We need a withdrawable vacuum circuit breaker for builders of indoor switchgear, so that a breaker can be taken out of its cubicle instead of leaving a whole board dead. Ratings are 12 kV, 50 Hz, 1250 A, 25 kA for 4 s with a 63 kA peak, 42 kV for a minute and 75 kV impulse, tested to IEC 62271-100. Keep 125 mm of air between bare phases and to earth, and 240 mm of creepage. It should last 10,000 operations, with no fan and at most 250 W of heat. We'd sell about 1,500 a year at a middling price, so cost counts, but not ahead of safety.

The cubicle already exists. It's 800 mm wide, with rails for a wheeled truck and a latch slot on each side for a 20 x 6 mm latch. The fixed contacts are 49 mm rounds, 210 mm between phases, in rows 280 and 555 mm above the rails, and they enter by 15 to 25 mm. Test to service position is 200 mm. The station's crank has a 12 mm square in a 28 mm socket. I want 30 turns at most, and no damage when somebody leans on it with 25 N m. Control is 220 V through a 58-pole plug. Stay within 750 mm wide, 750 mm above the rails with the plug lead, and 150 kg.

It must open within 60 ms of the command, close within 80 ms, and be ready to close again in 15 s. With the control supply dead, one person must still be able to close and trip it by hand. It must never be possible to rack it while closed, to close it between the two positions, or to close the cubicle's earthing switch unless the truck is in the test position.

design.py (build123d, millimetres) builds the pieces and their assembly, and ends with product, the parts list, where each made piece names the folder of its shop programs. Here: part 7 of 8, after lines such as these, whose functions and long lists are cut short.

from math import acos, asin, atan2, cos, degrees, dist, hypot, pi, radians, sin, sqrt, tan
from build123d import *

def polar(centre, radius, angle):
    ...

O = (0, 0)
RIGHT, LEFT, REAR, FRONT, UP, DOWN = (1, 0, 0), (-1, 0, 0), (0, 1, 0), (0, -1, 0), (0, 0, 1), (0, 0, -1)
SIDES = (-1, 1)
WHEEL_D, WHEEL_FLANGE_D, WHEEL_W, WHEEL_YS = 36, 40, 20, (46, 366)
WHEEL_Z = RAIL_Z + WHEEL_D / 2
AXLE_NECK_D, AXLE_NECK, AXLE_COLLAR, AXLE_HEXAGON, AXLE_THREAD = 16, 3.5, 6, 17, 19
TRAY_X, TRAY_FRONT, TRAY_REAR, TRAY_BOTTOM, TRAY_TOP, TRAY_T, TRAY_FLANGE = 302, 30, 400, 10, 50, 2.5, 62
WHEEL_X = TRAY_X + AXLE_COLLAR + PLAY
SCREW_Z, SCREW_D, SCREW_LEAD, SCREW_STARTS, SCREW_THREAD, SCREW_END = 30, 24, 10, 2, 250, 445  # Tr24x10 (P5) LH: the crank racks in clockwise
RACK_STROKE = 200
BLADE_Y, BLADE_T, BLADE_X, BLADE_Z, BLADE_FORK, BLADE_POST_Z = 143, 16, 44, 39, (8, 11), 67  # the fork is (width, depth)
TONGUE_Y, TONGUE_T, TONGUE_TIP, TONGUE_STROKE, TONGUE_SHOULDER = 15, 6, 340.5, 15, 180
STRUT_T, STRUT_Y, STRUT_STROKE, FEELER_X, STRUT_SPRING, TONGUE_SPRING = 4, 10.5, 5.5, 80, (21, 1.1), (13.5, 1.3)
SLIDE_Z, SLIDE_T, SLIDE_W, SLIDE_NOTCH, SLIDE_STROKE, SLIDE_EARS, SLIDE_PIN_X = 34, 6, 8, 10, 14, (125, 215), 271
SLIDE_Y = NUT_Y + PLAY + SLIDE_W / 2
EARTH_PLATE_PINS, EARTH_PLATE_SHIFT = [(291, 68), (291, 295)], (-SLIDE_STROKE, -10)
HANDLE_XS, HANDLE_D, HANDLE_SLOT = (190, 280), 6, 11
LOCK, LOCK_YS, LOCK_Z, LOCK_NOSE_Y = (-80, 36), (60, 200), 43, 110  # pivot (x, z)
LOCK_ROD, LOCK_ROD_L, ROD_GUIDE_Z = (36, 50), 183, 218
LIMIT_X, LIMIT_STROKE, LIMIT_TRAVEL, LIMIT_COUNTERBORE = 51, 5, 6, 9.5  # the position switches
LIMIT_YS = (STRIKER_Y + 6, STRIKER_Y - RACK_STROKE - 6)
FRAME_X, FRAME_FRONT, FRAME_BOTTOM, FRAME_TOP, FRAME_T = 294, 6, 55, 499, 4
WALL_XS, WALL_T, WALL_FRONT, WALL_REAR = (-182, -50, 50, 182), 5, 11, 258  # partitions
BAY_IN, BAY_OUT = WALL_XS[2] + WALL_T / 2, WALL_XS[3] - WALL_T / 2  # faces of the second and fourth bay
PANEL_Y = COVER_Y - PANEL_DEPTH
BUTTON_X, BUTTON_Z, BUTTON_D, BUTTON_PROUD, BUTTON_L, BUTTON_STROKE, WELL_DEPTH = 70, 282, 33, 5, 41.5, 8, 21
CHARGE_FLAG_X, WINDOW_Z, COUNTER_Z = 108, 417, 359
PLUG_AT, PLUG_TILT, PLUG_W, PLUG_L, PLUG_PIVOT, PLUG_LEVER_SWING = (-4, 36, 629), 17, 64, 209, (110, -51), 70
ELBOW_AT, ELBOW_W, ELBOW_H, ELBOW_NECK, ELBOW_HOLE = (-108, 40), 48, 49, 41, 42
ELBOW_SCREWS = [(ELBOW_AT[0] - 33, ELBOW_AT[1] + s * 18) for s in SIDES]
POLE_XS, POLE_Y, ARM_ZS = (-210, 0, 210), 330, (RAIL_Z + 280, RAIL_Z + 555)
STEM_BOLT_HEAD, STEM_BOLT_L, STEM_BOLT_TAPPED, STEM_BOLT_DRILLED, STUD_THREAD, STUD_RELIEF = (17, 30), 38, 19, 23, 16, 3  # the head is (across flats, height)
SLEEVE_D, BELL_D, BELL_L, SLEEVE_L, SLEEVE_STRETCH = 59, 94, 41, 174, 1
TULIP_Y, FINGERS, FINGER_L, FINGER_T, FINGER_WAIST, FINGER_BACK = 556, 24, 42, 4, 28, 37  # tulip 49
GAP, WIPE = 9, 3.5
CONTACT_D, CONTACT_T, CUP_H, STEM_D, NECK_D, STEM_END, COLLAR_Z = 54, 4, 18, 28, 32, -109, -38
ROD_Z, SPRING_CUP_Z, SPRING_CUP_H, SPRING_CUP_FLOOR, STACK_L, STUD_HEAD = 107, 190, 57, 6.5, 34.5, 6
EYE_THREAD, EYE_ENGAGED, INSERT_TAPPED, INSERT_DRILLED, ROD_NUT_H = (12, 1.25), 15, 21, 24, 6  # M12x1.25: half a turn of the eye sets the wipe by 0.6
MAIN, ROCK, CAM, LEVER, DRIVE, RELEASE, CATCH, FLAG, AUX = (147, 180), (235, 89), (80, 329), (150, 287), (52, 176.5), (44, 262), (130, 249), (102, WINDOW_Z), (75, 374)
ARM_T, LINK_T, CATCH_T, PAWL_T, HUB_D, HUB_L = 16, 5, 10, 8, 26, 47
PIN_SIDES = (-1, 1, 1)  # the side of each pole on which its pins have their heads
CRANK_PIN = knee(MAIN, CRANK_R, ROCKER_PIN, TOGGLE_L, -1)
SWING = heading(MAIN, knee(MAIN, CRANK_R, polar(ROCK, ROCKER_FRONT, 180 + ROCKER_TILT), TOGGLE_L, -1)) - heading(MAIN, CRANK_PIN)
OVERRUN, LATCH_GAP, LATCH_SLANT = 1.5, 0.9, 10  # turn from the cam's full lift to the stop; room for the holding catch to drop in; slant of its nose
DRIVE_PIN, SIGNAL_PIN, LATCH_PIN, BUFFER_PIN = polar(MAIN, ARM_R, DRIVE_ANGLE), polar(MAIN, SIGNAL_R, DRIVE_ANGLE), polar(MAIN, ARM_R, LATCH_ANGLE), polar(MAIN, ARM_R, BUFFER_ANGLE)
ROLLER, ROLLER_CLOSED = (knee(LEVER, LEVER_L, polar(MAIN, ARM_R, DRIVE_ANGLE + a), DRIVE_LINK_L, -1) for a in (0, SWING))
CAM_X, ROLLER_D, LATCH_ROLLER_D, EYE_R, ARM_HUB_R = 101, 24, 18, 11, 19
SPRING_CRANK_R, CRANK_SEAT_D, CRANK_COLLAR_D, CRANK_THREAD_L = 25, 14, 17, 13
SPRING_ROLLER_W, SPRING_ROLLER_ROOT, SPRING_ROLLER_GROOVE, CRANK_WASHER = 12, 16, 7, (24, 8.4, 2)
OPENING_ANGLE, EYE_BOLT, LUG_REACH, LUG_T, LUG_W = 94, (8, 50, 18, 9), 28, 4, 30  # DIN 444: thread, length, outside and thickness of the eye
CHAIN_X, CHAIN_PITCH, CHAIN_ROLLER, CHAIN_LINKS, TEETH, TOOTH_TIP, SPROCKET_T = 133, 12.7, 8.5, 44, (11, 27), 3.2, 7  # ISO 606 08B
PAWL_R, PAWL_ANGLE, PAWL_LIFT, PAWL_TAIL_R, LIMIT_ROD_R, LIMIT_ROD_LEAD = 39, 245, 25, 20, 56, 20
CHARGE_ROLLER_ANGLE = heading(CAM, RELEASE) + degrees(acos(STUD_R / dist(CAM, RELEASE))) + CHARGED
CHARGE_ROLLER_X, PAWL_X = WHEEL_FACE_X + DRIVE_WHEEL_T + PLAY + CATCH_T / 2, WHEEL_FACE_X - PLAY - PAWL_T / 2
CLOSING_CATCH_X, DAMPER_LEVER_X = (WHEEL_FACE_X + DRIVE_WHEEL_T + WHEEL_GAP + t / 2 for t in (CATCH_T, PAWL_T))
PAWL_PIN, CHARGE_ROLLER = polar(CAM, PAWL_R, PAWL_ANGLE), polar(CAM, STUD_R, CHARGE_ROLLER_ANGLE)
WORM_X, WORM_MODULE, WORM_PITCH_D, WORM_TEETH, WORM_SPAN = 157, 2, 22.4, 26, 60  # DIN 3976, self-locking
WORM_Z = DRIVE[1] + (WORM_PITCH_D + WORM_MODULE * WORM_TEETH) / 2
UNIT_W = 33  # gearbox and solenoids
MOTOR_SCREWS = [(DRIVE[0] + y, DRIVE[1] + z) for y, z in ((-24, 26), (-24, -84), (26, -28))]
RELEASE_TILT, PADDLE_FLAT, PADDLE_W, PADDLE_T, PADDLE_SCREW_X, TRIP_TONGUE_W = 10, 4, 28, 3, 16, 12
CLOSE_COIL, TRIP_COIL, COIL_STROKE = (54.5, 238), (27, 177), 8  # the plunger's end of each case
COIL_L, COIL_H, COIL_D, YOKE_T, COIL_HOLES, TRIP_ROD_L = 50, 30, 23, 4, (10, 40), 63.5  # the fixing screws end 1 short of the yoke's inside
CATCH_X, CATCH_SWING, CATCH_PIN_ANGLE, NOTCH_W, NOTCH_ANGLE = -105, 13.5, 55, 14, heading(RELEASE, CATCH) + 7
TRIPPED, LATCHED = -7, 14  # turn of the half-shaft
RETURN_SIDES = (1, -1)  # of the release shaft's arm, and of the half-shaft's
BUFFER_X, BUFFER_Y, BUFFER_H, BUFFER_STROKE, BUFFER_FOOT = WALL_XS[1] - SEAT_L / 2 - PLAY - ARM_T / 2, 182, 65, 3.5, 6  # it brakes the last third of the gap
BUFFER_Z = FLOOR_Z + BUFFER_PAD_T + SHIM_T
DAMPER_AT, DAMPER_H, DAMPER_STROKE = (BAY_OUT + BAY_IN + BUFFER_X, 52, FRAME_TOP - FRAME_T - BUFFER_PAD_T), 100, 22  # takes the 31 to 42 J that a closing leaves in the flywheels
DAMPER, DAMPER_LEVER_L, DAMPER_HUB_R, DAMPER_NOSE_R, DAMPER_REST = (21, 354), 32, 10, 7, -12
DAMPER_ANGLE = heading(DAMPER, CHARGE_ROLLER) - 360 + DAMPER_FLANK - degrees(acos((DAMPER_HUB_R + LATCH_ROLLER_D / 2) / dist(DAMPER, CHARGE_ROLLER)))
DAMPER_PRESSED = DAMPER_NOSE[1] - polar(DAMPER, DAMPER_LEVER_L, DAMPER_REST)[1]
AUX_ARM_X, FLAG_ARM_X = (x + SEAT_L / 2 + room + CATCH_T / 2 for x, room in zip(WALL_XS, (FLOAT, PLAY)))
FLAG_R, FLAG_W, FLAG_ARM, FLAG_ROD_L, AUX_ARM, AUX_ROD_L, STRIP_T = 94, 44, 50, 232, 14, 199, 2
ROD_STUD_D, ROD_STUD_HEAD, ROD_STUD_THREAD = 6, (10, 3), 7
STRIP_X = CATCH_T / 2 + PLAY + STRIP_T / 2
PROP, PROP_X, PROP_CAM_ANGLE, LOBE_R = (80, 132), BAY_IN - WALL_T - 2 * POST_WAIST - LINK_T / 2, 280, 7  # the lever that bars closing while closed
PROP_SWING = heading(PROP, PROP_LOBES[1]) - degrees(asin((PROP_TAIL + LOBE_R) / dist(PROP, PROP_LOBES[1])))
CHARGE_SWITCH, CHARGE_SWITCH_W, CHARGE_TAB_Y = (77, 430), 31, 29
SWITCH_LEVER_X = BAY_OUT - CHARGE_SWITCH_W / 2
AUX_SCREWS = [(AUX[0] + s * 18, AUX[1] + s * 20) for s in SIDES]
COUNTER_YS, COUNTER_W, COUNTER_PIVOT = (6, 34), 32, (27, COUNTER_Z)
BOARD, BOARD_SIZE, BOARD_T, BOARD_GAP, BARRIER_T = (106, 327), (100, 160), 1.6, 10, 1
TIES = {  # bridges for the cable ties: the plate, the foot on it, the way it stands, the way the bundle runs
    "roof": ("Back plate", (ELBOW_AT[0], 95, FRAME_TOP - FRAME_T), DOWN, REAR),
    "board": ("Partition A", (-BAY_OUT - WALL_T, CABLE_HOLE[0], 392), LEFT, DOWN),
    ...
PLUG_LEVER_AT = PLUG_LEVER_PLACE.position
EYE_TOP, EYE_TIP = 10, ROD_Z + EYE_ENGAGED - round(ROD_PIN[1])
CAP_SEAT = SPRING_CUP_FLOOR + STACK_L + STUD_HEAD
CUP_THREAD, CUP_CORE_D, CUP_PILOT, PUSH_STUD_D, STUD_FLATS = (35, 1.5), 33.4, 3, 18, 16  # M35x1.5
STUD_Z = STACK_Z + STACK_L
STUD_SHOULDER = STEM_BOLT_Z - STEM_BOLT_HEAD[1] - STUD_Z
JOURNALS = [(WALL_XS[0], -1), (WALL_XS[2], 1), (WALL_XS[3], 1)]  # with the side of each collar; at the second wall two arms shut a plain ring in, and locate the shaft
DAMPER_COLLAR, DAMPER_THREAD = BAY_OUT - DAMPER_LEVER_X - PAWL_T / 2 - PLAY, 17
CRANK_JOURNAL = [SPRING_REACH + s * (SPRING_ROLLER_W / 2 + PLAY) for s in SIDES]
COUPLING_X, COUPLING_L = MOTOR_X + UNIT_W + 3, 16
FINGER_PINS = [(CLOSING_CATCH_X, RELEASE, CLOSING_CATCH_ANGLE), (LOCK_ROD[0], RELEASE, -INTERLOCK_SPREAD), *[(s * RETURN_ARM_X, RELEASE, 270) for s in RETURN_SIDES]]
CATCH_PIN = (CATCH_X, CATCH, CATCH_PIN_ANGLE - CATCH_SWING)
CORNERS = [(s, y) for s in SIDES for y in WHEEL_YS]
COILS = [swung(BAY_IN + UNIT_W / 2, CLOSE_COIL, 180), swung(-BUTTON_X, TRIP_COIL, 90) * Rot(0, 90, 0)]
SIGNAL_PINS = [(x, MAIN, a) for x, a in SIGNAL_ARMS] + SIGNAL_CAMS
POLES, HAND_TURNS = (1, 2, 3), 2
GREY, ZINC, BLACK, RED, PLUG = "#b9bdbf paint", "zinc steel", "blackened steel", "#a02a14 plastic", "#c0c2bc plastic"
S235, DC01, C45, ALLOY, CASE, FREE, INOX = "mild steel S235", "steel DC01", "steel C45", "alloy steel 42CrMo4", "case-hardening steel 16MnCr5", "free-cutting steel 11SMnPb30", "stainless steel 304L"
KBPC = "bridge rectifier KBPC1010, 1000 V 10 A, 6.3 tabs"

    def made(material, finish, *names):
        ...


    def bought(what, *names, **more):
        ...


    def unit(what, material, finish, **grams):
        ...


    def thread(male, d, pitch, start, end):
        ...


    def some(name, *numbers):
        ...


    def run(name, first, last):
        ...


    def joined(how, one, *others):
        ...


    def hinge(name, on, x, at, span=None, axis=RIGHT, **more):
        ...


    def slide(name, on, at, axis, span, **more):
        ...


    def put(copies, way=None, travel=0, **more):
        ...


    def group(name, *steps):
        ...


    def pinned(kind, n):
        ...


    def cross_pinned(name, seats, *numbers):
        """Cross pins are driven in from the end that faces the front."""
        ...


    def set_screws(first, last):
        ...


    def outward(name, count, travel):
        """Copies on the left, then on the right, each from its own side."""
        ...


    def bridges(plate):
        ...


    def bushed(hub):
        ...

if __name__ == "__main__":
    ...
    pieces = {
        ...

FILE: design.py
        **made(S235, ZINC, "Tongue guide", "Tongue strut", "Worm bracket", "Signal arm", "Signal cam", "Interlock finger", "Return arm", "Switch lever", "Rail keeper",
               "Interlock lever", "Trip bracket", "Earthing plate", "Backstop spacer"),
        **made(S235, BLACK, "Thrust plate", "Side guard"),
        **made(S235, "chrome", "Handle"),
        **made("structural steel S355", ZINC, "Rocker plate", "Lever plate", "Lever hub", "Nut plate", "Lock cheek", "Lock blade", "Beam", "Beam nose", "Beam back", "Tongue", "Screw dog", "Strut lug"),
        **made(C45, ZINC, "Pole crank", "Drive arm", "Latch arm", "Buffer arm", "Spring crank", "Toggle link", "Drive link", "Drive wheel", "Release shaft", "Lever shaft", "Guide bar",
               "Wheel", "Wheel axle", "Stem bolt", "Stem washer", "Push stud", "Spring cup", "Cup nut", "Rod insert", "Rod eye", "Limit rod", "Interlock stud", "Damper stud", "Worm", "Worm shaft"),
        **made(C45, BLACK, "Large sprocket", "Small sprocket"),
        **made(ALLOY, ZINC, "Rocker shaft", "Half shaft", "Catch shaft", "Crank pin", "Lead screw", "Earthing slide"),
        **made(ALLOY, BLACK, "Main shaft"),
        **made(CASE, ZINC, "Cam shaft", "Drive shaft"),
        **made(CASE, BLACK, "Journal sleeve", "Closing cam", "Pawl", "Closing catch", "Holding catch", "Damper lever", "Cam roller", "Charge roller", "Latch roller", "Spring roller", "Long pin", "Short pin", "Pawl stud", "Wheel stud", "Drive pin"),
        **made(FREE, ZINC, "Flag shaft", "Push rod", "Door stud", "Lock shaft", "Interlock rod", "Rod guide", "Spring post"),
        **made("cast steel", ZINC, "Screw housing"),
        **made("bronze CuSn12", "bronze", "Screw nut", "Worm wheel"),
        **made("phosphor bronze", "bronze", "Rod stud", "Worm washer", "Thrust washer"),
        **made("spring steel", BLACK, "Opening spring", "Closing spring", "Button spring", "Tongue spring", "Strut spring", "Return spring", "Catch spring", "Pawl spring"),
        **made("PC-ABS V0", "#4472c8 plastic", "Panel"),
        **made("PC-ABS V0", "#14705a plastic", "Position flag"),
        **made("PC-ABS V0", "#f0963c plastic", "Charge flag"),
        "Trip button": {"folder": "button", "material": "PC-ABS V0", "finish": "#c8323a plastic"},
        "Close button": {"folder": "button", "material": "PC-ABS V0", "finish": "#14a040 plastic"},
        **made("cast epoxy", RED, "Pole body", "Insulating rod"),
        **made("silicone HTV", RED, "Arm sleeve"),
        **made("silicone HTV", "grey rubber", "Cushion"),
        **made("brass C360", "brass", "Pole insert"),
        **made("copper ETP", "silver", "Upper terminal", "Lower terminal", "Contact arm", "Tulip finger", "Earthing bar"),
        **made("copper OFHC", "silver", "Fixed stem", "Moving stem"),
        **made("copper OFHC", "copper", "Contact cup", "Shield flange"),
        **made("nickel alloy Kovar", "stainless steel", "End cap"),
        **made("copper-chromium contact", "copper", "Contact disc"),
        **made("ceramic Al2O3", "white plastic", "Ceramic"),
        **made(INOX, "stainless steel", "Vapour shield", "End shield", "Bellows shield", "Contact support", "Tulip cage", "Link plate"),
        **made("stainless steel 316L", "stainless steel", "Bellows"),
        **made("PA6-GF30", "black plastic", "Guide bush"),
        **made("FR4", "green plastic", "Control board"),
        **made("PC V0", "white plastic", "Board barrier"),

        **unit("gear motor 220 V DC 70 W, 10 rpm, 30 N m, with freewheel", "steel", "aluminium", Motor_case=2300, Motor_shaft=33),
        **unit("push solenoid 220 V DC 245 W short duty, stroke 8, with return spring", "steel", BLACK, Solenoid_case=290, Solenoid_plunger=19, Trip_plunger=30),
        **unit("oil buffer 25 x 65, stroke 3.5, with return spring", "steel", BLACK, Buffer_case=265, Buffer_rod=34),
        **unit("oil buffer 25 x 100, stroke 22, 60 J at up to 4.5 m/s, self-compensating, with return spring", "steel", BLACK, Damper_case=390, Damper_rod=20),
        **unit("rotary auxiliary switch 8 NO 8 NC, 220 V 10 A", "PC", "white plastic", Auxiliary_switch=260, Auxiliary_rotor=70),
        **unit("three-gang microswitch 250 V 16 A, switching at 1 of 4 travel", "PBT-GF30", "black plastic", Charge_switch=24, Charge_plunger=1),
        **unit("position switch, five contacts, 220 V 10 A, switching at 2 of 6 travel", "PBT-GF30", "black plastic", Position_switch=150, Position_plunger=4),
        **unit("five-digit stroke counter with sprung lever", "ABS", "black plastic", Counter=35, Counter_lever=3),
        **unit(KBPC, "aluminium", "aluminium", Rectifier_case=4),
        **unit(KBPC, "cast epoxy", "black plastic", Rectifier=18),
        **unit("58-pole control plug 250 V 10 A", "PC", PLUG, Plug_hood=275, Plug_insert=230, Plug_lever=50),
        **unit("corrugated conduit 36", "PVC", "#55585e plastic", Conduit=130),
        **unit("flanged conduit elbow 36", "PA6", PLUG, Elbow=60),
        **unit("blanking plug 44", "HDPE", "#c8cbca plastic", Side_cap=6),
        **unit("roller chain 08B-1, 44 links", "steel", BLACK, Chain=390),
        **unit("needle bearing HK3016", "steel", "steel", Main_bearing=32),
        **unit("inner ring IR25x30x16", "steel", "steel", Inner_ring=26),
        **unit("needle bearing HK2516", "steel", "steel", Needle_bearing=27),
        **unit("needle bearing HK1010", "steel", "steel", Roller_bearing=4),
        **unit("one-way roller clutch HFL2026 with bearings, 28 N m", "steel", "steel", Worm_clutch=30),
        **unit("one-way clutch bearing CSK25, 25 x 52 x 15, 85 N m, 170 at peak", "steel", "steel", Backstop=90, Backstop_race=50),
        **unit("thrust ball bearing 51103", "steel", "steel", Thrust_bearing=25),
        **unit("flanged wrapped bush 12 x 14 x 6", "phosphor bronze", "bronze", Flanged_bush=3, Worm_bearing=3),
        **unit("flanged wrapped bush 16 x 18 x 6", "phosphor bronze", "bronze", Drive_bush=4, Catch_bush=4),
        **unit("flanged wrapped bush 8 x 10 x 6", "phosphor bronze", "bronze", Flag_bush=2),
        **unit("wrapped plain bearing 16 x 18 x 15", "phosphor bronze", "bronze", Hub_bush=7),
        **unit("wrapped plain bearing 25 x 28 x 25", "phosphor bronze", "bronze", Sprocket_bush=27),
        **unit("cable grommet 28 x 35 x 5", "rubber EPDM", "black rubber", Grommet=5),
        **unit("cable grommet 28 x 35 x 3", "rubber EPDM", "black rubber", Floor_grommet=4),
        **unit("stack of 16 disc springs 31.5 x 16.3 x 1.5, 2400 N at 31", "spring steel", BLACK, Contact_spring=108),
        **unit("conical spring washer DIN 6796 8.4 x 18 x 2", "spring steel", ZINC, Link_washer=3.1),
        **unit("conical spring washer DIN 6796 13 x 29 x 3", "spring steel", ZINC, Terminal_washer=12),
        **unit("thick washer DIN 7349 13 x 30 x 6", "steel", ZINC, Pressure_washer=27),
        **unit("conical lock washer 10.5 x 16 x 1.5", "spring steel", ZINC, Pole_washer=1.3),
        **unit("conical lock washer 13 x 18 x 1.5", "spring steel", ZINC, Stem_lock_washer=1.4),
        **unit("conical lock washer 17 x 24 x 2", "spring steel", ZINC, Arm_lock_washer=3.5),
        **unit("garter spring 4 x 74, non-magnetic", "stainless spring steel 301", "stainless steel", Garter_spring=9),
        **unit("zirconium getter ring 50 x 43", "steel", "steel", Getter=3),
        **unit("parallel key DIN 6885 B 8 x 7 x 14", C45, "steel", Shaft_key=6),
        **unit("spring pin ISO 8752 6 x 28", "spring steel", BLACK, Sprocket_pin=4, Striker_pin=4),
        **unit("spring pin ISO 8752 6 x 22", "spring steel", BLACK, Slide_pin=3),
        **unit("spring pin ISO 8752 6 x 20", "spring steel", BLACK, Stop_pin=3, Arm_stop=3, Feeler_pin=3, Damper_stop=3),
        **unit("spring pin ISO 8752 6 x 10", "spring steel", BLACK, Plate_pin=1.5),
        **unit("spring pin ISO 8752 4 x 32", "spring steel", BLACK, Signal_pin=2),
        **unit("spring pin ISO 8752 4 x 28", "spring steel", BLACK, Catch_pin=2),
        **unit("spring pin ISO 8752 4 x 20", "spring steel", BLACK, Finger_pin=1, Motor_pin=1, Rest_pin=1),
        **unit("spring pin ISO 8752 4 x 16", "spring steel", BLACK, Worm_pin=1),
        **unit("spring pin ISO 8752 3 x 14", "spring steel", BLACK, Flag_pin=0.5),
        **unit("hexagon spacer M4 x 10, male and female", "brass C360", "brass", Board_spacer=3),
        **bought("circlip DIN 471 17 x 1.5", "Screw circlip", material="spring steel", finish=BLACK, grams=1, flexible=True),
        **bought("flexible connector of copper foils, 500 mm2, 1250 A, press-welded and silvered ends", "Flexible link", material="copper ETP", finish="silver", grams=690),
        **bought("eye bolt DIN 444 M8x50, threaded to the eye", "Eye bolt", material="steel", finish=ZINC, grams=31),
        **bought("toothed contact washer 6.1 x 18 x 1.4", "Cover washer", material="spring steel", finish=ZINC, grams=3),
        **bought("self-adhesive polyamide washer 4.3 x 12 x 0.5", "Cover spacer", material="PA6", finish="#e8e4d8 plastic", grams=0.1),
        **bought("toothed contact washer 12.4 x 27 x 1.8", "Chassis washer", material="spring steel", finish=ZINC, grams=6),
        **bought("wide washer ISO 7093 M8", "Crank washer", material="steel", finish=ZINC, grams=6),
        **bought("DIN6799 4", "Lock clip"),
        **bought("DIN6799 6", "Button clip", "Flag clip"),

        **bought("DIN6799 8", "Long pin clip", "Short pin clip", "Wheel stud clip", "Interlock clip", "Damper clip"),
        **bought("DIN6799 9", "Shaft clip", "Wheel clip"),
        **bought("DIN6799 12", "Pivot clip"),
        **bought("ISO2338 3x24", "Stem pin"),
        **bought("ISO4026 M6x6", "Set screw"),
        **bought("ISO4762 M3x35", "Charge switch screw"),
        **bought("ISO4762 M4x8", "Solenoid screw"),
        **bought("ISO4762 M4x10", "Plate screw", "Auxiliary screw"),
        **bought("ISO4762 M4x12", "Elbow screw"),
        **bought("ISO4762 M4x30", "Position switch screw"),
        **bought("ISO4762 M5x8", "Trip bracket screw"),
        **bought("ISO4762 M5x10", "Worm bracket screw"),
        **bought("ISO4762 M5x12", "Damper screw"),
        **bought("ISO4762 M5x16", "Buffer screw", "Rectifier screw"),
        **bought("ISO4762 M5x20", "Door stud screw"),
        **bought("ISO4762 M6x10", "Foot screw"),
        **bought("ISO4762 M6x20", "Motor screw"),
        **bought("ISO4762 M6x25", "Housing screw"),
        **bought("ISO4762 M6x55", "Nut screw"),  # class 12.9
        **bought("ISO4762 M8x30", "Link screw"),
        **bought("ISO4762 M10x16", "Pole bolt"),
        **bought("ISO4762 M12x45", "Terminal screw"),
        **bought("ISO4762 M16x40", "Arm bolt"),
        **bought("ISO7045 M4x6", "Cover side screw", "Guard screw", "Trip coil screw"),
        **bought("ISO7045 M4x8", "Tab screw", "Counter bracket screw", "Board screw", "Slide screw", "Retainer screw"),
        **bought("ISO7045 M4x10", "Counter screw"),
        **bought("ISO7045 M4x12", "Handle screw"),
        **bought("ISO7045 M5x8", "Corner screw"),
        **bought("ISO7045 M6x12", "Cover screw", "Shield screw"),
        **bought("STUD M8x16", "Earthing screw"),
        **bought("TAPPING 2.5x6.5", "Panel screw"),
        **bought("INSERT M4x8", "Flag insert"),
        **bought("ISO4017 M5x16", "Earth stud"),
        **bought("ISO4017 M8x12", "Ramp bolt"),
        **bought("ISO4017 M8x16", "Earthing bolt"),
        **bought("ISO4017 M12x20", "Chassis bolt"),
        **bought("weld stud ISO 13918 PT M3x8", "Guide stud", material="stainless steel 304", finish="stainless steel", grams=0.5),
        **bought("CLINCH M4", "Tray nut"),
        **bought("CLINCH M5", "Corner nut"),
        **bought("CLINCH M6", "Cover nut", "Shield nut", "Foot nut"),
        **bought("ISO4032 M3", "Guide nut"),
        **bought("ISO4032 M5", "Earth nut"),
        **bought("ISO4032 M8", "Earthing nut", "Eye bolt nut"),
        **bought("ISO4035 M12x1.25", "Rod nut"),
        **bought("ISO7040 M10", "Axle nut"),
        **bought("ISO7040 M8", "Crank nut", "Damper nut"),
        **unit("serrated lock washer DIN 6798 A M4", "spring steel", ZINC, Tab_washer=0.2),
        **unit("serrated lock washer DIN 6798 A M5", "spring steel", ZINC, Earth_washer=0.4),
        **unit("serrated lock washer DIN 6798 A M6", "spring steel", ZINC, Shield_washer=0.4),
        **unit("serrated lock washer DIN 6798 A M8", "spring steel", ZINC, Ramp_washer=0.8, Earthing_washer=0.8),
        **bought("ISO7089 M4", "Slide washer"),
        **bought("ISO7089 M6", "Motor washer"),
        **bought("ISO7089 M8", "Damper washer"),
        **bought("ISO7089 M10", "Axle washer"),
        **bought("ISO7089 M16", "Arm washer"),
    }
    # Threads that have no lock washer or lock nut are set with threadlocker, which is not listed as a join
    threads = {
        "Motor case": [thread(False, 6, 1, [0, y - DRIVE[0], z - DRIVE[1]], [14, y - DRIVE[0], z - DRIVE[1]]) for y, z in MOTOR_SCREWS],
        "Solenoid case": [thread(False, 4, 0.7, [s * UNIT_W / 2, -y, 0], [s * (UNIT_W / 2 - YOKE_T), -y, 0]) for s in SIDES for y in COIL_HOLES],
        "Auxiliary switch": [thread(False, 4, 0.7, [0, y - AUX[0], z - AUX[1]], [-6, y - AUX[0], z - AUX[1]]) for y, z in AUX_SCREWS],
        "Auxiliary rotor": [thread(False, 4, 0.7, *[[AUX_ARM_X + BAY_IN + s * CATCH_T / 2, AUX_ARM, 0] for s in (1, -1)])],
        "Rod stud": [thread(True, 4, 0.7, [0, 0, -1.2], [0, 0, -ROD_STUD_THREAD])],
        "Counter": [thread(False, 4, 0.7, [x, COUNTER_YS[1], 0], [x, COUNTER_YS[1] - 10, 0]) for x in (-10, 0)],
        "Elbow": [thread(False, 4, 0.7, [x - ELBOW_AT[0], y - ELBOW_AT[1], 0], [x - ELBOW_AT[0], y - ELBOW_AT[1], 9.5]) for x, y in ELBOW_SCREWS],
        "Board spacer": [thread(True, 4, 0.7, [0, 0, 0], [0, 0, -BARRIER_T - FRAME_T]), thread(False, 4, 0.7, [0, 0, BOARD_GAP], [0, 0, 2])],
        "Guide stud": [thread(True, 3, 0.5, [0, 0, 1.5], [0, 0, 8])],
        "Crank pin": [thread(True, 8, 1.25, [0, 0, CRANK_JOURNAL[1] + CRANK_WASHER[2]], [0, 0, CRANK_JOURNAL[1] + CRANK_THREAD_L])],
        "Damper stud": [thread(True, 8, 1.25, [0, 0, -WALL_T - 1], [0, 0, -DAMPER_THREAD])],
        "Wheel axle": [thread(True, 10, 1.5, [0, 0, -3], [0, 0, -AXLE_THREAD])],
        "Eye bolt": [thread(True, 8, 1.25, [0, 0, 14], [0, 0, EYE_BOLT[1]])],
        "Rod insert": [thread(False, *EYE_THREAD, [0, 0, 0], [0, 0, INSERT_TAPPED])],
        "Rod eye": [thread(True, *EYE_THREAD, [0, 0, EYE_TOP + 3], [0, 0, EYE_TIP])],
        "Spring cup": [thread(False, *CUP_THREAD, [0, 0, SPRING_CUP_H], [0, 0, CAP_SEAT + CUP_PILOT])],
        "Cup nut": [thread(True, *CUP_THREAD, [0, 0, SPRING_CUP_H - CAP_SEAT], [0, 0, CUP_PILOT])],
        "Push stud": [thread(True, 12, 1.75, [0, 0, STUD_SHOULDER + STUD_RELIEF], [0, 0, STUD_SHOULDER + STUD_THREAD])],
        "Stem bolt": [thread(True, 12, 1.75, [0, 0, 4], [0, 0, STEM_BOLT_L]), thread(False, 12, 1.75, [0, 0, -STEM_BOLT_HEAD[1]], [0, 0, STEM_BOLT_TAPPED - STEM_BOLT_HEAD[1]])],
        "Moving stem": [thread(False, 12, 1.75, [0, 0, STEM_END], [0, 0, STEM_END + 23])],
    }
    for name, listed in threads.items():
        pieces[name]["threads"] = listed

    # The cam, charge, latch and spring rollers turn on their pins, and the pins in their eyes; each is listed with what carries it
    bodies = {
        "frame": ["Floor-1"],
        "racking": ["Beam-1", "Beam nose-1", "Thrust plate-1", "Screw housing-1", "Thrust bearing-1", "Thrust washer-1", *[f"{name}-{n}" for name in ("Beam back", "Door stud", "Door stud screw", "Housing screw", "Guide bar", "Tongue guide") for n in (1, 2)], *run("Stop pin", 1, 4), "Striker pin-1"],
        "tongue strut": ["Tongue strut-1", "Strut lug-1", *run("Feeler pin", 1, 2)],
        "earthing plate": ["Earthing plate-1", *run("Plate pin", 1, 2)],
        "earthing slide": ["Earthing slide-1", "Slide pin-1"],
        "lead screw": ["Lead screw-1", "Screw circlip-1", "Screw dog-1"],
        **{f"tongue {n}": [f"Tongue-{n}", f"Handle-{n}", *some("Handle screw", 2 * n - 1, 2 * n)] for n in (1, 2)},
        **{f"wheel {n}": [f"Wheel-{n}"] for n in (1, 2, 3, 4)},
        "lock plate": ["Lock plate-1"],
        "lock blade": ["Lock blade-1", *run("Spring post", 7, 8)],
        "interlock rod": ["Interlock rod-1"],
        "test switch": ["Position plunger-1"],
        "service switch": ["Position plunger-2"],
        "motor": ["Motor shaft-1", "Motor pin-1", "Drive shaft-1", "Small sprocket-1", "Sprocket pin-1"],
        "hand worm": ["Worm-1", "Worm shaft-1", "Worm pin-1"],
        "worm wheel": ["Worm wheel-1", "Worm clutch-1"],
        "charging": ["Large sprocket-1", "Sprocket bush-1", "Drive pin-1"],
        "cam shaft": ["Cam shaft-1", "Backstop race-1", "Backstop spacer-1", "Closing cam-1", "Signal cam-1", "Drive wheel-1", "Pawl stud-1", "Wheel stud-1", "Rest pin-1", "Pawl spring-1", "Charge roller-1", "Roller bearing-1", "Signal pin-3",
                      *run("Shaft key", 1, 4), *run("Set screw", 10, 13),
                      *[f"{name}-{n}" for name in ("Wheel stud clip", "Spring crank", "Crank pin", "Spring roller", "Crank washer", "Crank nut") for n in (1, 2)]],
        "pawl": ["Pawl-1"],
        "roller lever": ["Lever hub-4", *run("Hub bush", 7, 8), "Lever plate-1", "Lever plate-2", "Cam roller-1", "Long pin-13", "Long pin clip-13"],
        "drive link": run("Drive link", 1, 2),
        "main shaft": ["Main shaft-1", *run("Pole crank", 1, 3), "Drive arm-1", "Latch arm-1", "Buffer arm-1", *run("Journal sleeve", 1, 3), "Inner ring-1", *run("Set screw", 1, 9),
                       *run("Signal arm", 1, 2), "Signal cam-2", *some("Signal pin", 1, 2, 4), *run("Short pin", 1, 5), *run("Short pin clip", 1, 5), "Latch roller-1", *some("Rod stud", 1, 3)],
        **{f"toggle {n}": some("Toggle link", 2 * n - 1, 2 * n) for n in POLES},
        **{f"rocker {n}": [f"Lever hub-{n}", *some("Hub bush", 2 * n - 1, 2 * n), *some("Rocker plate", 2 * n - 1, 2 * n), *some("Long pin", n, n + 3, n + 6), *some("Long pin clip", n, n + 3, n + 6)] for n in POLES},
        **{f"rod {n}": [f"{name}-{n}" for name in ("Insulating rod", "Rod insert", "Rod nut", "Rod eye", "Spring cup", "Cup nut")] for n in POLES},
        **{f"contact {n}": [f"{name}-{n}" for name in ("Moving stem", "Stem washer", "Stem lock washer", "Stem bolt", "Push stud", "Bellows shield")]
           + [f"Contact {name}-{2 * n - 1}" for name in ("cup", "support", "disc")] + some("Stem pin", 2 * n - 1, 2 * n) for n in POLES},
        "buffer": ["Buffer rod-1"],
        "damper lever": ["Damper lever-1"],
        "damper": ["Damper rod-1"],
        "release shaft": ["Release shaft-1", "Closing plate-1", "Closing catch-1", "Interlock finger-1", "Return arm-1", "Spring post-1", *run("Finger pin", 1, 3), *run("Plate screw", 1, 2), *run("Shaft clip", 1, 2)],
        "half shaft": ["Half shaft-1", "Trip plate-1", "Return arm-2", "Spring post-2", "Finger pin-4", *run("Plate screw", 3, 4), *run("Shaft clip", 3, 4)],
        "holding catch": ["Holding catch-1", "Catch shaft-1", "Catch pin-1", *run("Pivot clip", 5, 6)],
        "interlock lever": ["Interlock lever-1", "Spring post-5"],
        "trip button": ["Trip button-1", "Push rod-1", "Button clip-1"],
        "close button": ["Close button-1", "Push rod-2", "Button clip-2"],
        "close coil": ["Solenoid plunger-1"],
        "trip coil": ["Trip plunger-1"],
        "position flag": ["Position flag-1", "Flag insert-1", "Rod stud-2"],
        "flag rod": ["Flag rod-1"],
        "auxiliary switch": ["Auxiliary rotor-1", "Rod stud-4"],
        "switch rod": ["Switch rod-1"],
        "charge flag": ["Charge flag-1", "Flag shaft-1", "Switch lever-1", *run("Flag pin", 1, 2), *run("Flag clip", 1, 2)],
        "charge switch": ["Charge plunger-1"],
        "counter": ["Counter lever-1"],
        "plug lever": ["Plug lever-1"],
    }

    WALLS = [f"Partition {letter}-1" for letter in "ABCD"]
    CHEEKS = ["Left side plate-1", "Right side plate-1"]
    WINGS = ["Left wing-1", "Right wing-1"]
    SOLENOIDS = {"close coil": ["Solenoid case-1", "Solenoid plunger-1"], "trip coil": ["Solenoid case-2", "Trip plunger-1"]}
    joins = [
        *joined("weld", "Floor-1", *CHEEKS, *WALLS, *run("Frame pad", 1, 4), *run("Spring clevis", 1, 2), "Buffer pad-1"),  # MAG stitch welds
        *joined("weld", "Back plate-1", *CHEEKS, *WALLS, *run("Spring lug", 1, 3), "Spring clevis-3", "Buffer pad-2"),
        *joined("weld", "Buffer pad-1", *WALLS[:2]), *joined("weld", "Buffer pad-2", *WALLS[2:]),
        *[[f"Main seat-{n}", wall, "weld"] for n, wall in enumerate(WALLS, 1)], ["Bearing seat-1", WALLS[2], "weld"], ["Backstop seat-1", WALLS[3], "weld"],
        *[[f"Ramp boss-{n}", CHEEKS[(n - 1) // 2], "weld"] for n in range(1, 5)],
        *[[f"Main bearing-{n}", f"Main seat-{n}", "press"] for n in range(1, 5)], ["Needle bearing-1", "Bearing seat-1", "press"],
        *[[f"Flanged bush-{n}", WALLS[k], "press"] for n, k in enumerate((2, 3, 1, 0), 1)], ["Catch bush-1", WALLS[1], "press"], ["Catch bush-2", WALLS[0], "press"],
        ["Backstop-1", "Backstop seat-1", "press"], ["Backstop race-1", "Cam shaft-1", "press"], ["Roller bearing-1", "Charge roller-1", "press"],
        *joined("press", "Floor-1", *run("Cover nut", 1, 2)), *joined("press", "Back plate-1", *run("Shield nut", 1, 3)),
        *[[f"Cover spacer-{n}", cheek, "glue"] for n, cheek in enumerate(CHEEKS, 1)],
        ["Plug striker-1", "Shield-1", "weld"], *joined("weld", "Tray-1", "Lock bracket-1", *run("Rail keeper", 1, 2)),  # spot welds
        *joined("weld", "Tray-1", *run("Tray rail", 1, 2), *run("Lock cheek", 1, 2)), *joined("weld", "Beam-1", "Beam nose-1", *run("Beam back", 1, 2), *run("Tongue guide", 1, 2)), ["Strut lug-1", "Tongue strut-1", "weld"],  # MAG welds
        *joined("press", "Tray-1", *run("Tray nut", 1, 6), *run("Foot nut", 1, 4)), *[[f"Corner nut-{n}", wing, "press"] for n, wing in enumerate(WINGS, 1)],
        *[[f"Side cap-{n}", cheek, "snap"] for n, cheek in enumerate(CHEEKS, 1)],
        *joined("snap", "Conduit-1", "Elbow-1", "Plug hood-1"),
        *[[f"Rocker plate-{k}", f"Lever hub-{(k + 1) // 2}", "weld"] for k in range(1, 7)],
        *joined("weld", "Lever hub-4", *run("Lever plate", 1, 2)),
        *[join for n in (1, 2) for join in joined("press", f"Signal pin-{n}", f"Signal arm-{n}", "Main shaft-1")],
        *joined("press", "Signal pin-3", "Signal cam-1", "Cam shaft-1"), *joined("press", "Signal pin-4", "Signal cam-2", "Main shaft-1"),
        ["Spring post-5", "Interlock lever-1", "press"], *joined("press", WALLS[2], "Interlock stud-1", *some("Spring post", 6, 10)),
        *joined("press", "Lock blade-1", *run("Spring post", 7, 8)), ["Spring post-9", WALLS[1], "press"],
        *joined("press", "Finger pin-1", "Closing catch-1", "Release shaft-1"),
        *joined("press", "Finger pin-2", "Interlock finger-1", "Release shaft-1"),
        *joined("press", "Catch pin-1", "Holding catch-1", "Catch shaft-1"),
        *[join for n, carrier in enumerate(("Release shaft-1", "Half shaft-1"), 1) for join in joined("press", f"Finger pin-{n + 2}", f"Return arm-{n}", carrier)],
        *[[f"Spring post-{n}", f"Return arm-{n}", "press"] for n in (1, 2)],
        *joined("press", WALLS[3], "Spring post-3", "Arm stop-1", "Damper stop-1"), *joined("press", WALLS[0], "Spring post-4", *run("Arm stop", 2, 3)),
        *joined("press", "Motor pin-1", "Motor shaft-1", "Drive shaft-1"),
        *joined("press", "Sprocket pin-1", "Small sprocket-1", "Drive shaft-1"),
        *[join for n, hub in enumerate(("Charge flag-1", "Switch lever-1"), 1) for join in joined("press", f"Flag pin-{n}", hub, "Flag shaft-1")],
        *[[f"Flag bush-{n}", wall, "press"] for n, wall in enumerate(WALLS[1::2], 1)],
        *[[f"Hub bush-{k}", f"Lever hub-{(k + 1) // 2}", "press"] for k in range(1, 9)],
        *[[f"Tie bridge-{n}", f"{plate}-1", "weld"] for n, (plate, *_) in enumerate(TIES.values(), 1)],  # projection welds
        *[[f"Grommet-{n}", wall, "snap"] for n, wall in enumerate(WALLS, 1)], ["Floor grommet-1", "Floor-1", "snap"],
        ["Push rod-1", "Trip button-1", "press"], ["Push rod-2", "Close button-1", "press"],
        ["Flag insert-1", "Position flag-1", "press"],  # pressed in hot, so that the plastic flows into its knurl
        ["Sprocket bush-1", "Large sprocket-1", "press"], *joined("press", "Worm bracket-1", "Drive bush-1", *run("Worm bearing", 1, 2)),
        *joined("press", "Worm pin-1", "Worm-1", "Worm shaft-1"),
        *[[f"Crank pin-{n}", f"Spring crank-{n}", "press"] for n in (1, 2)],
        *[join for n in (1, 2) for join in joined("press", f"Guide bar-{n}", *some("Stop pin", n, n + 2))],
        *joined("press", "Tongue strut-1", *run("Feeler pin", 1, 2)),
        *joined("press", "Earthing plate-1", *run("Plate pin", 1, 2)), ["Slide pin-1", "Earthing slide-1", "press"], *joined("press", "Earthing bar-1", *run("Earthing screw", 1, 2)),
        *joined("press", "Drive wheel-1", "Pawl stud-1", "Wheel stud-1", "Rest pin-1"),
        ["Drive pin-1", "Large sprocket-1", "press"], ["Striker pin-1", "Guide bar-2", "press"], ["Rod guide-1", WALLS[2], "press"],
        ["Limit rod-1", WALLS[3], "press"], ["Limit rod-2", WALLS[1], "press"], ["Worm clutch-1", "Worm wheel-1", "press"],
        *[[f"Arm sleeve-{k}", f"Contact arm-{k}", "press"] for k in range(1, 7)],  # stretched over the arm
    ]
    for n in POLES:
        low, high = 2 * n - 1, 2 * n
        for k, stem in ((low, f"Moving stem-{n}"), (high, f"Fixed stem-{n}")):
            joins += joined("braze", f"Contact cup-{k}", f"Contact disc-{k}", stem) + joined("braze", f"Contact support-{k}", f"Contact disc-{k}", stem)
            joins += joined("braze", f"End cap-{k}", f"End shield-{k}", f"Ceramic-{k}")
        joins += [
            *joined("braze", f"Shield flange-{n}", f"Vapour shield-{n}", *some("Ceramic", low, high)),
            *joined("braze", f"Moving stem-{n}", f"Bellows shield-{n}"),
            *joined("braze", f"End cap-{low}", f"Bellows-{n}"),
            *joined("braze", f"End cap-{high}", f"Fixed stem-{n}", f"Getter-{n}"),
            *joined("weld", f"End cap-{low}", *some("Guide stud", low, high)),
            *joined("press", f"Stem washer-{n}", *some("Stem pin", low, high)),
            *[[f"Cushion-{n}", f"Ceramic-{k}", "overmould"] for k in (low, high)],
            *[[f"Pole body-{n}", insert, "overmould"] for insert in (f"Cushion-{n}", f"Fixed stem-{n}", f"Upper terminal-{n}", f"Terminal screw-{n}", f"Lower terminal-{n}", *run("Pole insert", 4 * n - 3, 4 * n))],
            *[[f"Insulating rod-{n}", f"{insert}-{n}", "overmould"] for insert in ("Rod insert", "Spring cup")],
        ]

    CAM_FREE = {"main shaft": SWING, "close button": BUTTON_STROKE}
    joints = [
        slide("racking", "frame", [0, TRAY_FRONT, SCREW_Z], FRONT, [0, RACK_STROKE]),  # in the cubicle the beam is locked and the truck rolls away from it
        hinge("lead screw", "racking", 0, (0, SCREW_Z), [0, 360 * RACK_STROKE / SCREW_LEAD], REAR),
        *[slide(f"tongue {n}", "racking", [s * HANDLE_XS[1], TONGUE_Y + TONGUE_T / 2, SCREW_Z], (-s, 0, 0), [0, TONGUE_STROKE]) for n, s in enumerate(SIDES, 1)],
        *[hinge(f"wheel {n}", "frame", s * (WHEEL_X + WHEEL_W / 2), (y, WHEEL_Z)) for n, (s, y) in enumerate(CORNERS, 1)],
        slide("tongue strut", "racking", [0, STRUT_Y, SCREW_Z], REAR, [0, STRUT_STROKE]),
        slide("earthing plate", "frame", [*EARTH_PLATE_PINS[0], TRAY_TOP], Vector(EARTH_PLATE_SHIFT).normalized(), [0, hypot(*EARTH_PLATE_SHIFT)]),
        slide("earthing slide", "frame", [SLIDE_EARS[1], SLIDE_Y, SLIDE_Z], LEFT, [0, SLIDE_STROKE]),
        hinge("lock plate", "frame", LOCK[0], (LOCK_NOSE_Y, LOCK[1]), [0, 4], FRONT),
        slide("interlock rod", "frame", [*LOCK_ROD, ROD_GUIDE_Z], UP, [0, 8]),
        slide("lock blade", "frame", [0, BLADE_Y, BLADE_Z], DOWN, [0, 12]),
        slide("test switch", "frame", [LIMIT_X, LIMIT_YS[0], SCREW_Z], FRONT, [LIMIT_STROKE - LIMIT_TRAVEL, LIMIT_STROKE]),
        slide("service switch", "frame", [LIMIT_X, LIMIT_YS[1], SCREW_Z], FRONT, [0, LIMIT_TRAVEL]),
        hinge("motor", "frame", COUPLING_X, DRIVE, axis=LEFT),
        hinge("hand worm", "frame", WORM_X, (DRIVE[0], WORM_Z), axis=REAR),
        hinge("worm wheel", "frame", WORM_X, DRIVE),
        # The sprocket turns without end, once round for each charge. A cam shaft that goes all round with it needs its catch drawn and the poles closed
        hinge("charging", "frame", CHAIN_X, CAM, axis=LEFT, after=CAM_FREE),
        # The cam shaft runs in the frame's needle bearing and backstop. Its angle is counted from the sprocket, which drives it through the pawl
        hinge("cam shaft", "charging", CHAIN_X, CAM, axis=LEFT, after=CAM_FREE),
        hinge("pawl", "cam shaft", PAWL_X, PAWL_PIN, [0, PAWL_LIFT + 2], LEFT),
        hinge("roller lever", "frame", CAM_X, LEVER),
        hinge("drive link", "roller lever", CAM_X, ROLLER),
        hinge("main shaft", "frame", 0, MAIN, [0, SWING + OVERRUN], holds_by=["Holding catch-1", "Latch roller-1"]),
        *[hinge(f"toggle {n}", "main shaft", x, CRANK_PIN) for n, x in zip(POLES, POLE_XS)],
        *[hinge(f"rocker {n}", "frame", x, ROCK) for n, x in zip(POLES, POLE_XS)],
        *[slide(f"rod {n}", "frame", [x, POLE_Y, ROD_Z], UP, [0, GAP + WIPE + 0.3]) for n, x in zip(POLES, POLE_XS)],
        *[slide(f"contact {n}", f"rod {n}", [x, POLE_Y, STUD_Z], DOWN, [0, WIPE + 0.3]) for n, x in zip(POLES, POLE_XS)],
        slide("buffer", "frame", [BUFFER_X, BUFFER_Y, BUFFER_Z + BUFFER_H], UP, [0, BUFFER_STROKE]),
        hinge("damper lever", "frame", DAMPER_LEVER_X, DAMPER, [DAMPER_REST - DAMPER_ANGLE, 3]),
        slide("damper", "frame", DAMPER_AT, UP, [-DAMPER_PRESSED, DAMPER_STROKE - DAMPER_PRESSED]),
        hinge("release shaft", "frame", CAM_X, RELEASE, [0, 17], LEFT),
        hinge("half shaft", "frame", CATCH_X, RELEASE, [TRIPPED, LATCHED], after={"main shaft": SWING}),
        hinge("holding catch", "frame", CATCH_X, CATCH, [-2, CATCH_SWING + 5]),  # it drops past the half-shaft, and the roller then turns it back against it
        hinge("interlock lever", "frame", PROP_X, PROP, [0, PROP_SWING + 0.5]),
        slide("trip button", "frame", [-BUTTON_X, PANEL_Y, BUTTON_Z], REAR, [0, BUTTON_STROKE], after={"half shaft": TRIPPED}),
        slide("close button", "frame", [BUTTON_X, PANEL_Y, BUTTON_Z], REAR, [0, BUTTON_STROKE]),
        slide("close coil", "frame", COILS[0].position, FRONT, [0, COIL_STROKE]),
        slide("trip coil", "frame", COILS[1].position, UP, [0, COIL_STROKE], after={"half shaft": TRIPPED}),
        hinge("position flag", "frame", FLAG_ARM_X, FLAG),
        hinge("flag rod", "main shaft", FLAG_ARM_X + STRIP_X, SIGNAL_PIN),
        hinge("auxiliary switch", "frame", CATCH_X, AUX),
        hinge("switch rod", "main shaft", AUX_ARM_X + STRIP_X, SIGNAL_PIN),
        hinge("charge flag", "frame", CHARGE_FLAG_X, FLAG, [0, 18], LEFT),
        slide("charge switch", "frame", [SWITCH_LEVER_X, *CHARGE_SWITCH], UP, [0, 4]),
        hinge("counter", "frame", COUNTER_W / 2, COUNTER_PIVOT, [0, 45], LEFT),
        hinge("plug lever", "frame", PLUG_LEVER_AT.X, (PLUG_LEVER_AT.Y, PLUG_LEVER_AT.Z), [0, PLUG_LEVER_SWING], FRONT, holds_by="hand"),
    ]

    poles = []
    for n in POLES:
        low, high = 2 * n - 1, 2 * n
        poles += [
            group(f"fixed end {n}", put(f"End cap-{high}"), *[put(copy, DOWN, 70) for copy in (f"End shield-{high}", f"Getter-{n}", f"Fixed stem-{n}", f"Contact cup-{high}", f"Contact support-{high}", f"Contact disc-{high}")]),
            group(f"interrupter {n}", put(f"End cap-{low}"), put(some("Guide stud", low, high), DOWN, 15), *[put(copy, UP, 130) for copy in (
                f"End shield-{low}", f"Bellows-{n}", f"Moving stem-{n}", f"Bellows shield-{n}", f"Contact cup-{low}", f"Contact support-{low}", f"Contact disc-{low}",
                f"Ceramic-{low}", f"Shield flange-{n}", f"Vapour shield-{n}", f"Ceramic-{high}", f"@fixed end {n}")]),
            group(f"stem washer {n}", put(f"Stem washer-{n}"), put(some("Stem pin", low, high), UP, 10)),
            group(f"stud set {n}", put(f"Push stud-{n}"), put(f"Cup nut-{n}", UP, 110)),
            group(f"eye set {n}", put(f"Rod eye-{n}"), put(f"Rod nut-{n}", UP, 30)),
            group(f"insulating rod {n}", put([f"Rod insert-{n}", f"Spring cup-{n}"]), put(f"Insulating rod-{n}", in_place="poured"),
                  put(f"Contact spring-{n}", UP, 60), put(f"@stud set {n}", UP, 60), put(f"@eye set {n}", DOWN, 25)),
            group(f"pole {n}", put(f"@interrupter {n}"), put(f"Guide bush-{n}", DOWN, 55), put(some("Guide nut", low, high), DOWN, 40),
                  put(f"Cushion-{n}", in_place="poured"), put(f"Upper terminal-{n}", UP, 20), put(f"Pressure washer-{n}", UP, 30), put(f"Terminal washer-{n}", UP, 25), put(f"Terminal screw-{n}", UP, 60),
                  put([f"Lower terminal-{n}", *run("Pole insert", 4 * n - 3, 4 * n)], REAR, 30), put(f"Pole body-{n}", in_place="poured"),
                  put(f"Flexible link-{n}", DOWN, 210), put(f"Link plate-{n}", DOWN, 190), put(some("Link washer", low, high), DOWN, 190), put(some("Link screw", low, high), DOWN, 190),
                  put(f"@stem washer {n}", DOWN, 220), *[put(f"Stem {name}-{n}", DOWN, 220) for name in ("lock washer", "bolt")], put(f"@insulating rod {n}", DOWN, 230)),
            put(f"@pole {n}", UP, 70), *[put(run(name, 4 * n - 3, 4 * n), DOWN, 90) for name in ("Pole washer", "Pole bolt")],
            put(f"Long pin-{n + 6}", path=[[PIN_SIDES[n - 1] * 115, 0, 0], [0, 0, -45]]), put(f"Long pin clip-{n + 6}", FRONT, 14),
        ]

    arms = []
    for k in range(6):
        arms += [
            group(f"arm {k + 1}", put(f"Contact arm-{k + 1}"), put(run("Tulip cage", 2 * k + 1, 2 * k + 2), REAR, 20),
                  *[put(f"Tulip finger-{FINGERS * k + 1 + f}", (sin(2 * pi * f / FINGERS), 0, cos(2 * pi * f / FINGERS)), 15) for f in range(FINGERS)],
                  put(run("Garter spring", 4 * k + 1, 4 * k + 4), in_place="wound"),  # stretched over the fingers
                  put(f"Arm sleeve-{k + 1}", FRONT, SLEEVE_L + 6)),
            put(f"@arm {k + 1}", REAR, 45),
        ]

    order = [
        put("Back plate-1"), put(run("Shield nut", 1, 3), DOWN, 10), *bridges("Back plate"), put([*run("Spring lug", 1, 3), "Spring clevis-3"], FRONT, 220),
        *[group(plate, put(f"{plate}-1"), *bridges(plate)) for plate in ("Partition A", "Partition C", "Right side plate")],
        *[put(wall, path=[[0, -30, -30], [0, -260, 0]]) for wall in ("@Partition A", WALLS[1], "@Partition C", WALLS[3])], put("Buffer pad-2", FRONT, 80),
        put([*run("Main seat", 1, 4), "Bearing seat-1", "Backstop seat-1"], RIGHT, 20), put(CHEEKS[0], LEFT, 20), put("@Right side plate", RIGHT, 20), *outward("Ramp boss", 2, 10),
        group("floor", put("Floor-1"), put(run("Cover nut", 1, 2), REAR, 10), *bridges("Floor"), put(run("Frame pad", 1, 4), DOWN, 20), put(["Buffer pad-1", *run("Spring clevis", 1, 2)], UP, 30)),
        put("@floor", DOWN, 60),  # the frame is now welded, bored in line and coated
        put(run("Long pin", 10, 11), path=[[-100, 0, 0], [0, 0, 15], [0, -50, 0]]), put(run("Long pin clip", 10, 11), FRONT, 14), *pinned("Long", 12),
        *[put(copies, path=[[-30, 0, 0], [0, -170, 0]]) for copies in ([*run("Main bearing", 1, 4), "Needle bearing-1"], "Inner ring-1")],
        *[put(f"Journal sleeve-{n}", path=[[s * 30, 0, 0], [0, -170, 0]]) for n, (_, s) in enumerate(JOURNALS, 1)],
        *[step for n in POLES for step in (
            group(f"eye bolt {n}", put(f"Eye bolt-{n}"), put(f"Eye bolt nut-{n}", (0, *polar(O, 1, OPENING_ANGLE)), 35)), put(f"@eye bolt {n}", (0, *polar(O, -1, OPENING_ANGLE)), 30))],
        put(run("Eye bolt nut", 4, 6), (0, *polar(O, 1, OPENING_ANGLE)), 25),  # run down, and locked by the lower nuts, once the springs are hooked on
        put([*run("Flanged bush", 2, 3), "Catch bush-1"], LEFT, 10), put(["Flanged bush-4", "Catch bush-2"], RIGHT, 10), put(["Rod guide-1", "Interlock stud-1", *run("Limit rod", 1, 2)], LEFT, 15),
        put([*some("Spring post", 3, 9), "Arm stop-1"], RIGHT, 10), put([*some("Spring post", 4, 6, 10), *run("Arm stop", 2, 3)], LEFT, 10),
        *outward("Flag bush", 1, 10), put(run("Grommet", 1, 4), RIGHT, 15), put("Floor grommet-1", UP, 15),

        *[step for n in POLES for step in (
            group(f"rocker set {n}", put(f"Lever hub-{n}"), put(f"Rocker plate-{2 * n - 1}", LEFT, 15), put(f"Rocker plate-{2 * n}", RIGHT, 15), *bushed(n),
                  put(some("Toggle link", 2 * n - 1, 2 * n), UP, 40), *pinned("Long", n), *pinned("Long", n + 3)),
            put(f"@rocker set {n}", path=[[0, -90, 0], [0, 0, 14], [0, -25, 0], [0, -10, 15], [0, -220, 0]]))],
        put("Rocker shaft-1", RIGHT, 600), put(run("Pivot clip", 1, 2), path=[[0, -70, 0], [0, 0, 20], [0, -190, 0]]), put(run("Opening spring", 1, 3), DOWN, 130),
        *[put(copies, path=[[0, -90, 0], [0, 0, 30], [0, -130, 0]]) for copies in ("Buffer shim-1", ["Buffer case-1", "Buffer rod-1"])], put(run("Buffer screw", 1, 2), path=[[0, 0, 35], [-30, 0, 0], [0, -220, 0]]),
        group("latch arm", put("Latch arm-1"), put("Latch roller-1", LEFT, 15), *pinned("Short", 5)),
        put(run("Pole crank", 1, 3), FRONT, 180), put(["Drive arm-1", "Buffer arm-1"], FRONT, 200), put("@latch arm", FRONT, 180), put(run("Signal arm", 1, 2), FRONT, 180),
        put("Signal cam-2", path=[[-12, 0, 10], [0, -180, 0]]),
        put("Main shaft-1", RIGHT, 560), *set_screws(1, 9), *cross_pinned("Signal pin", SIGNAL_PINS, 1, 2, 4),
        *[step for n in POLES for step in pinned("Short", n)],
        group("roller lever set", put("Lever hub-4"), put("Lever plate-1", LEFT, 15), put("Lever plate-2", RIGHT, 15), *bushed(4), put(run("Drive link", 1, 2), FRONT, 40), put("Cam roller-1", FRONT, 30), *pinned("Long", 13)),
        put("@roller lever set", path=[[0, 0, -5], [0, -180, 0]]), put("Lever shaft-1", LEFT, 490), put(run("Pivot clip", 3, 4), FRONT, 25), *pinned("Short", 4),
        put(["Flag rod-1", "Switch rod-1"], path=[[6, 0, 0], [0, -170, 0]]), put(some("Rod stud", 1, 3), RIGHT, 12),

        put("Damper stud-1", LEFT, 20), *[put(f"Damper {name}-1", RIGHT, 22) for name in ("stop", "washer", "nut")], put("Damper lever-1", LEFT, 15), put("Damper clip-1", FRONT, 15),
        group("charge roller", put("Charge roller-1"), put("Roller bearing-1", RIGHT, 12)),
        group("drive wheel set", put("Drive wheel-1"), put(["Pawl stud-1", "Rest pin-1"], LEFT, 12), put("Wheel stud-1", RIGHT, 25), put("Pawl-1", LEFT, 18), put("Pawl spring-1", LEFT, 18), put("@charge roller", RIGHT, 16),
              put("Wheel stud clip-1", (0, *polar(O, 1, PAWL_ANGLE)), 15), put("Wheel stud clip-2", (0, *polar(O, 1, CHARGE_ROLLER_ANGLE)), 15)),
        group("sprocket set", put("Large sprocket-1"), put(["Sprocket bush-1", "Drive pin-1"], RIGHT, 30), put("@drive wheel set", RIGHT, 20)),
        *[group(f"spring crank {n}", put(f"Spring crank-{n}"), *[put(f"{name}-{n}", (s, 0, 0), 30) for name in ("Crank pin", "Spring roller", "Crank washer", "Crank nut")]) for n, s in enumerate(SIDES, 1)],
        put("@sprocket set", path=[[-1.5, 0, -28], [0, -150, 0]]), put(["Closing cam-1", "Signal cam-1"], path=[[0, -30, 10], [0, -100, 0]]),
        group("keyed shaft", put("Cam shaft-1"), put("Shaft key-4", FRONT, 10)), put("@keyed shaft", RIGHT, 280),
        put("Shaft key-3", FRONT, 80, aside={"Closing cam-1": [-22, 0, 0]}),
        put(["Backstop-1", "Backstop race-1"], path=[[40, 0, 0], [0, -110, 0]]), put(["Backstop retainer-1", "Backstop spacer-1"], RIGHT, 30), put(run("Retainer screw", 1, 3), RIGHT, 12),
        put("Side guard-1", LEFT, 10), put(run("Guard screw", 1, 2), LEFT, 12),
        put(run("Shaft key", 1, 2), FRONT, 80), put("@spring crank 1", LEFT, 20), put("@spring crank 2", RIGHT, 20), *set_screws(10, 13), *cross_pinned("Signal pin", SIGNAL_PINS, 3),
        group("worm wheel set", put("Worm wheel-1"), put("Worm clutch-1", LEFT, 30)),
        group("drive shaft set", put("Drive shaft-1"), put("Small sprocket-1", RIGHT, 75), put("Sprocket pin-1", FRONT, 32), put("@worm wheel set", RIGHT, 40)),
        group("charging drive", put("Worm bracket-1"), put("Drive bush-1", LEFT, 45), put("Worm bearing-1", REAR, 10), put("Worm bearing-2", FRONT, 10), put("@drive shaft set", LEFT, 45),
              put("Worm-1", UP, 40), put("Worm washer-1", FRONT, 10), put("Worm shaft-1", FRONT, 80), put("Worm pin-1", UP, 30),
              put(["Motor case-1", "Motor shaft-1"], LEFT, 20), put("Motor pin-1", FRONT, 30)),
        put("@charging drive", path=[[0, 0, 5], [0, -100, 0]]), put("Motor shim-1", FRONT, 90), put(run("Motor washer", 1, 3), LEFT, 10), put(run("Motor screw", 1, 3), LEFT, 20.5), put(run("Worm bracket screw", 1, 2), RIGHT, 15),
        put("Chain-1", in_place="wound"),  # closed with a connecting link, which is drawn like the others
        put(SOLENOIDS["close coil"], FRONT, 130), put(run("Solenoid screw", 1, 2), LEFT, 15),
        group("trip unit", put("Trip bracket-1"), put(SOLENOIDS["trip coil"], REAR, 50), put(run("Trip coil screw", 1, 2), FRONT, 12)),
        put("@trip unit", FRONT, 55), put(run("Trip bracket screw", 1, 2), path=[[-55, 0, 0], [0, -60, 0]]),

        put("Flanged bush-1", RIGHT, 10), put("Closing catch-1", FRONT, 110), put("Release shaft-1", LEFT, 510), put(run("Shaft clip", 1, 2), FRONT, 20), put("Interlock finger-1", LEFT, 15),
        *cross_pinned("Finger pin", FINGER_PINS, 1, 2), put("Closing plate-1", FRONT, 45), put(run("Plate screw", 1, 2), (0, *polar(O, -1, RELEASE_TILT)), 15),
        put("Half shaft-1", LEFT, 260), put(run("Shaft clip", 3, 4), FRONT, 20), put("Trip plate-1", FRONT, 40), put(run("Plate screw", 3, 4), FRONT, 15),
        put("Holding catch-1", path=[[0, 2, 45], [0, -20, 20], [0, -150, 0]]), put("Catch shaft-1", LEFT, 260), put(run("Pivot clip", 5, 6), path=[[0, -25, 0], [0, 0, 40], [0, -130, 0]]), *cross_pinned("Catch pin", [CATCH_PIN], 1),
        put("Catch spring-1", path=[[0, -25, 50], [0, -150, 0]]),
        *[step for n, s in enumerate(RETURN_SIDES, 1) for step in (
            group(f"return arm {n}", put(f"Return arm-{n}"), put(f"Spring post-{n}", (-s, 0, 0), 10)), put(f"@return arm {n}", (s, 0, 0), 20),
            *cross_pinned("Finger pin", FINGER_PINS, n + 2), put(f"Return spring-{n}", path=[[0, 10, 0], [s * 30, 0, 0], [0, -200, 0]]))],
        group("interlock set", put("Interlock lever-1"), put("Spring post-5", RIGHT, 10)),
        put("@interlock set", path=[[-17, 0, 0], [0, -200, 0]]), put("Interlock clip-1", FRONT, 15), put("Return spring-3", path=[[0, 0, 8], [0, -130, 0]]),
        put(["Damper case-1", "Damper rod-1"], FRONT, 80), put(run("Damper screw", 1, 2), path=[[0, 0, -15], [-35, 0, 0], [0, -100, 0]]),
        put(run("Closing spring", 1, 2), path=[[0, 0, 20], [0, -110, 0]]),

        *poles,

        group("flag set", put("Position flag-1"), put("Flag insert-1", RIGHT, 12)),
        put("@flag set", FRONT, 170), put("Charge flag-1", path=[[0, -10, 10], [0, -130, 0]]), put("Switch lever-1", path=[[-20, 0, -5], [0, -120, 0]]), put("Flag shaft-1", LEFT, 490),
        put(run("Flag clip", 1, 2), FRONT, 15), put(run("Flag pin", 1, 2), path=[[0, 0, 45], [-22, 0, 0], [0, -120, 0]]),
        put(["Charge switch-1", "Charge plunger-1"], path=[[-30, 0, 25], [0, -120, 0]]), put(run("Charge switch screw", 1, 2), path=[[-38, 0, 0], [0, 0, 25], [0, -110, 0]]),
        put(["Auxiliary switch-1", "Auxiliary rotor-1"], FRONT, 110), put(run("Auxiliary screw", 1, 2), RIGHT, 12),
        put(some("Rod stud", 2, 4), path=[[15, 0, 0], [0, 0, 35], [0, -170, 0]]),
        group("counter set", put("Counter bracket-1"), put(["Counter-1", "Counter lever-1"], FRONT, 30), put(run("Counter screw", 1, 2), REAR, 12)),
        put("@counter set", FRONT, 45), put(run("Counter bracket screw", 1, 2), RIGHT, 12),
        *[put([f"Rectifier case-{n}", f"Rectifier-{n}"], path=[[-10, 0, 0], [0, -90, 0]]) for n in (1, 2, 3)], put(run("Rectifier screw", 1, 3), LEFT, 30),
        put("Board barrier-1", RIGHT, 10), put(run("Board spacer", 1, 5), RIGHT, 10), put("Control board-1", path=[[5, 0, 0], [0, -160, 0]]), put(run("Board screw", 1, 5), RIGHT, 12),
        put("Earth stud-1", RIGHT, 20),
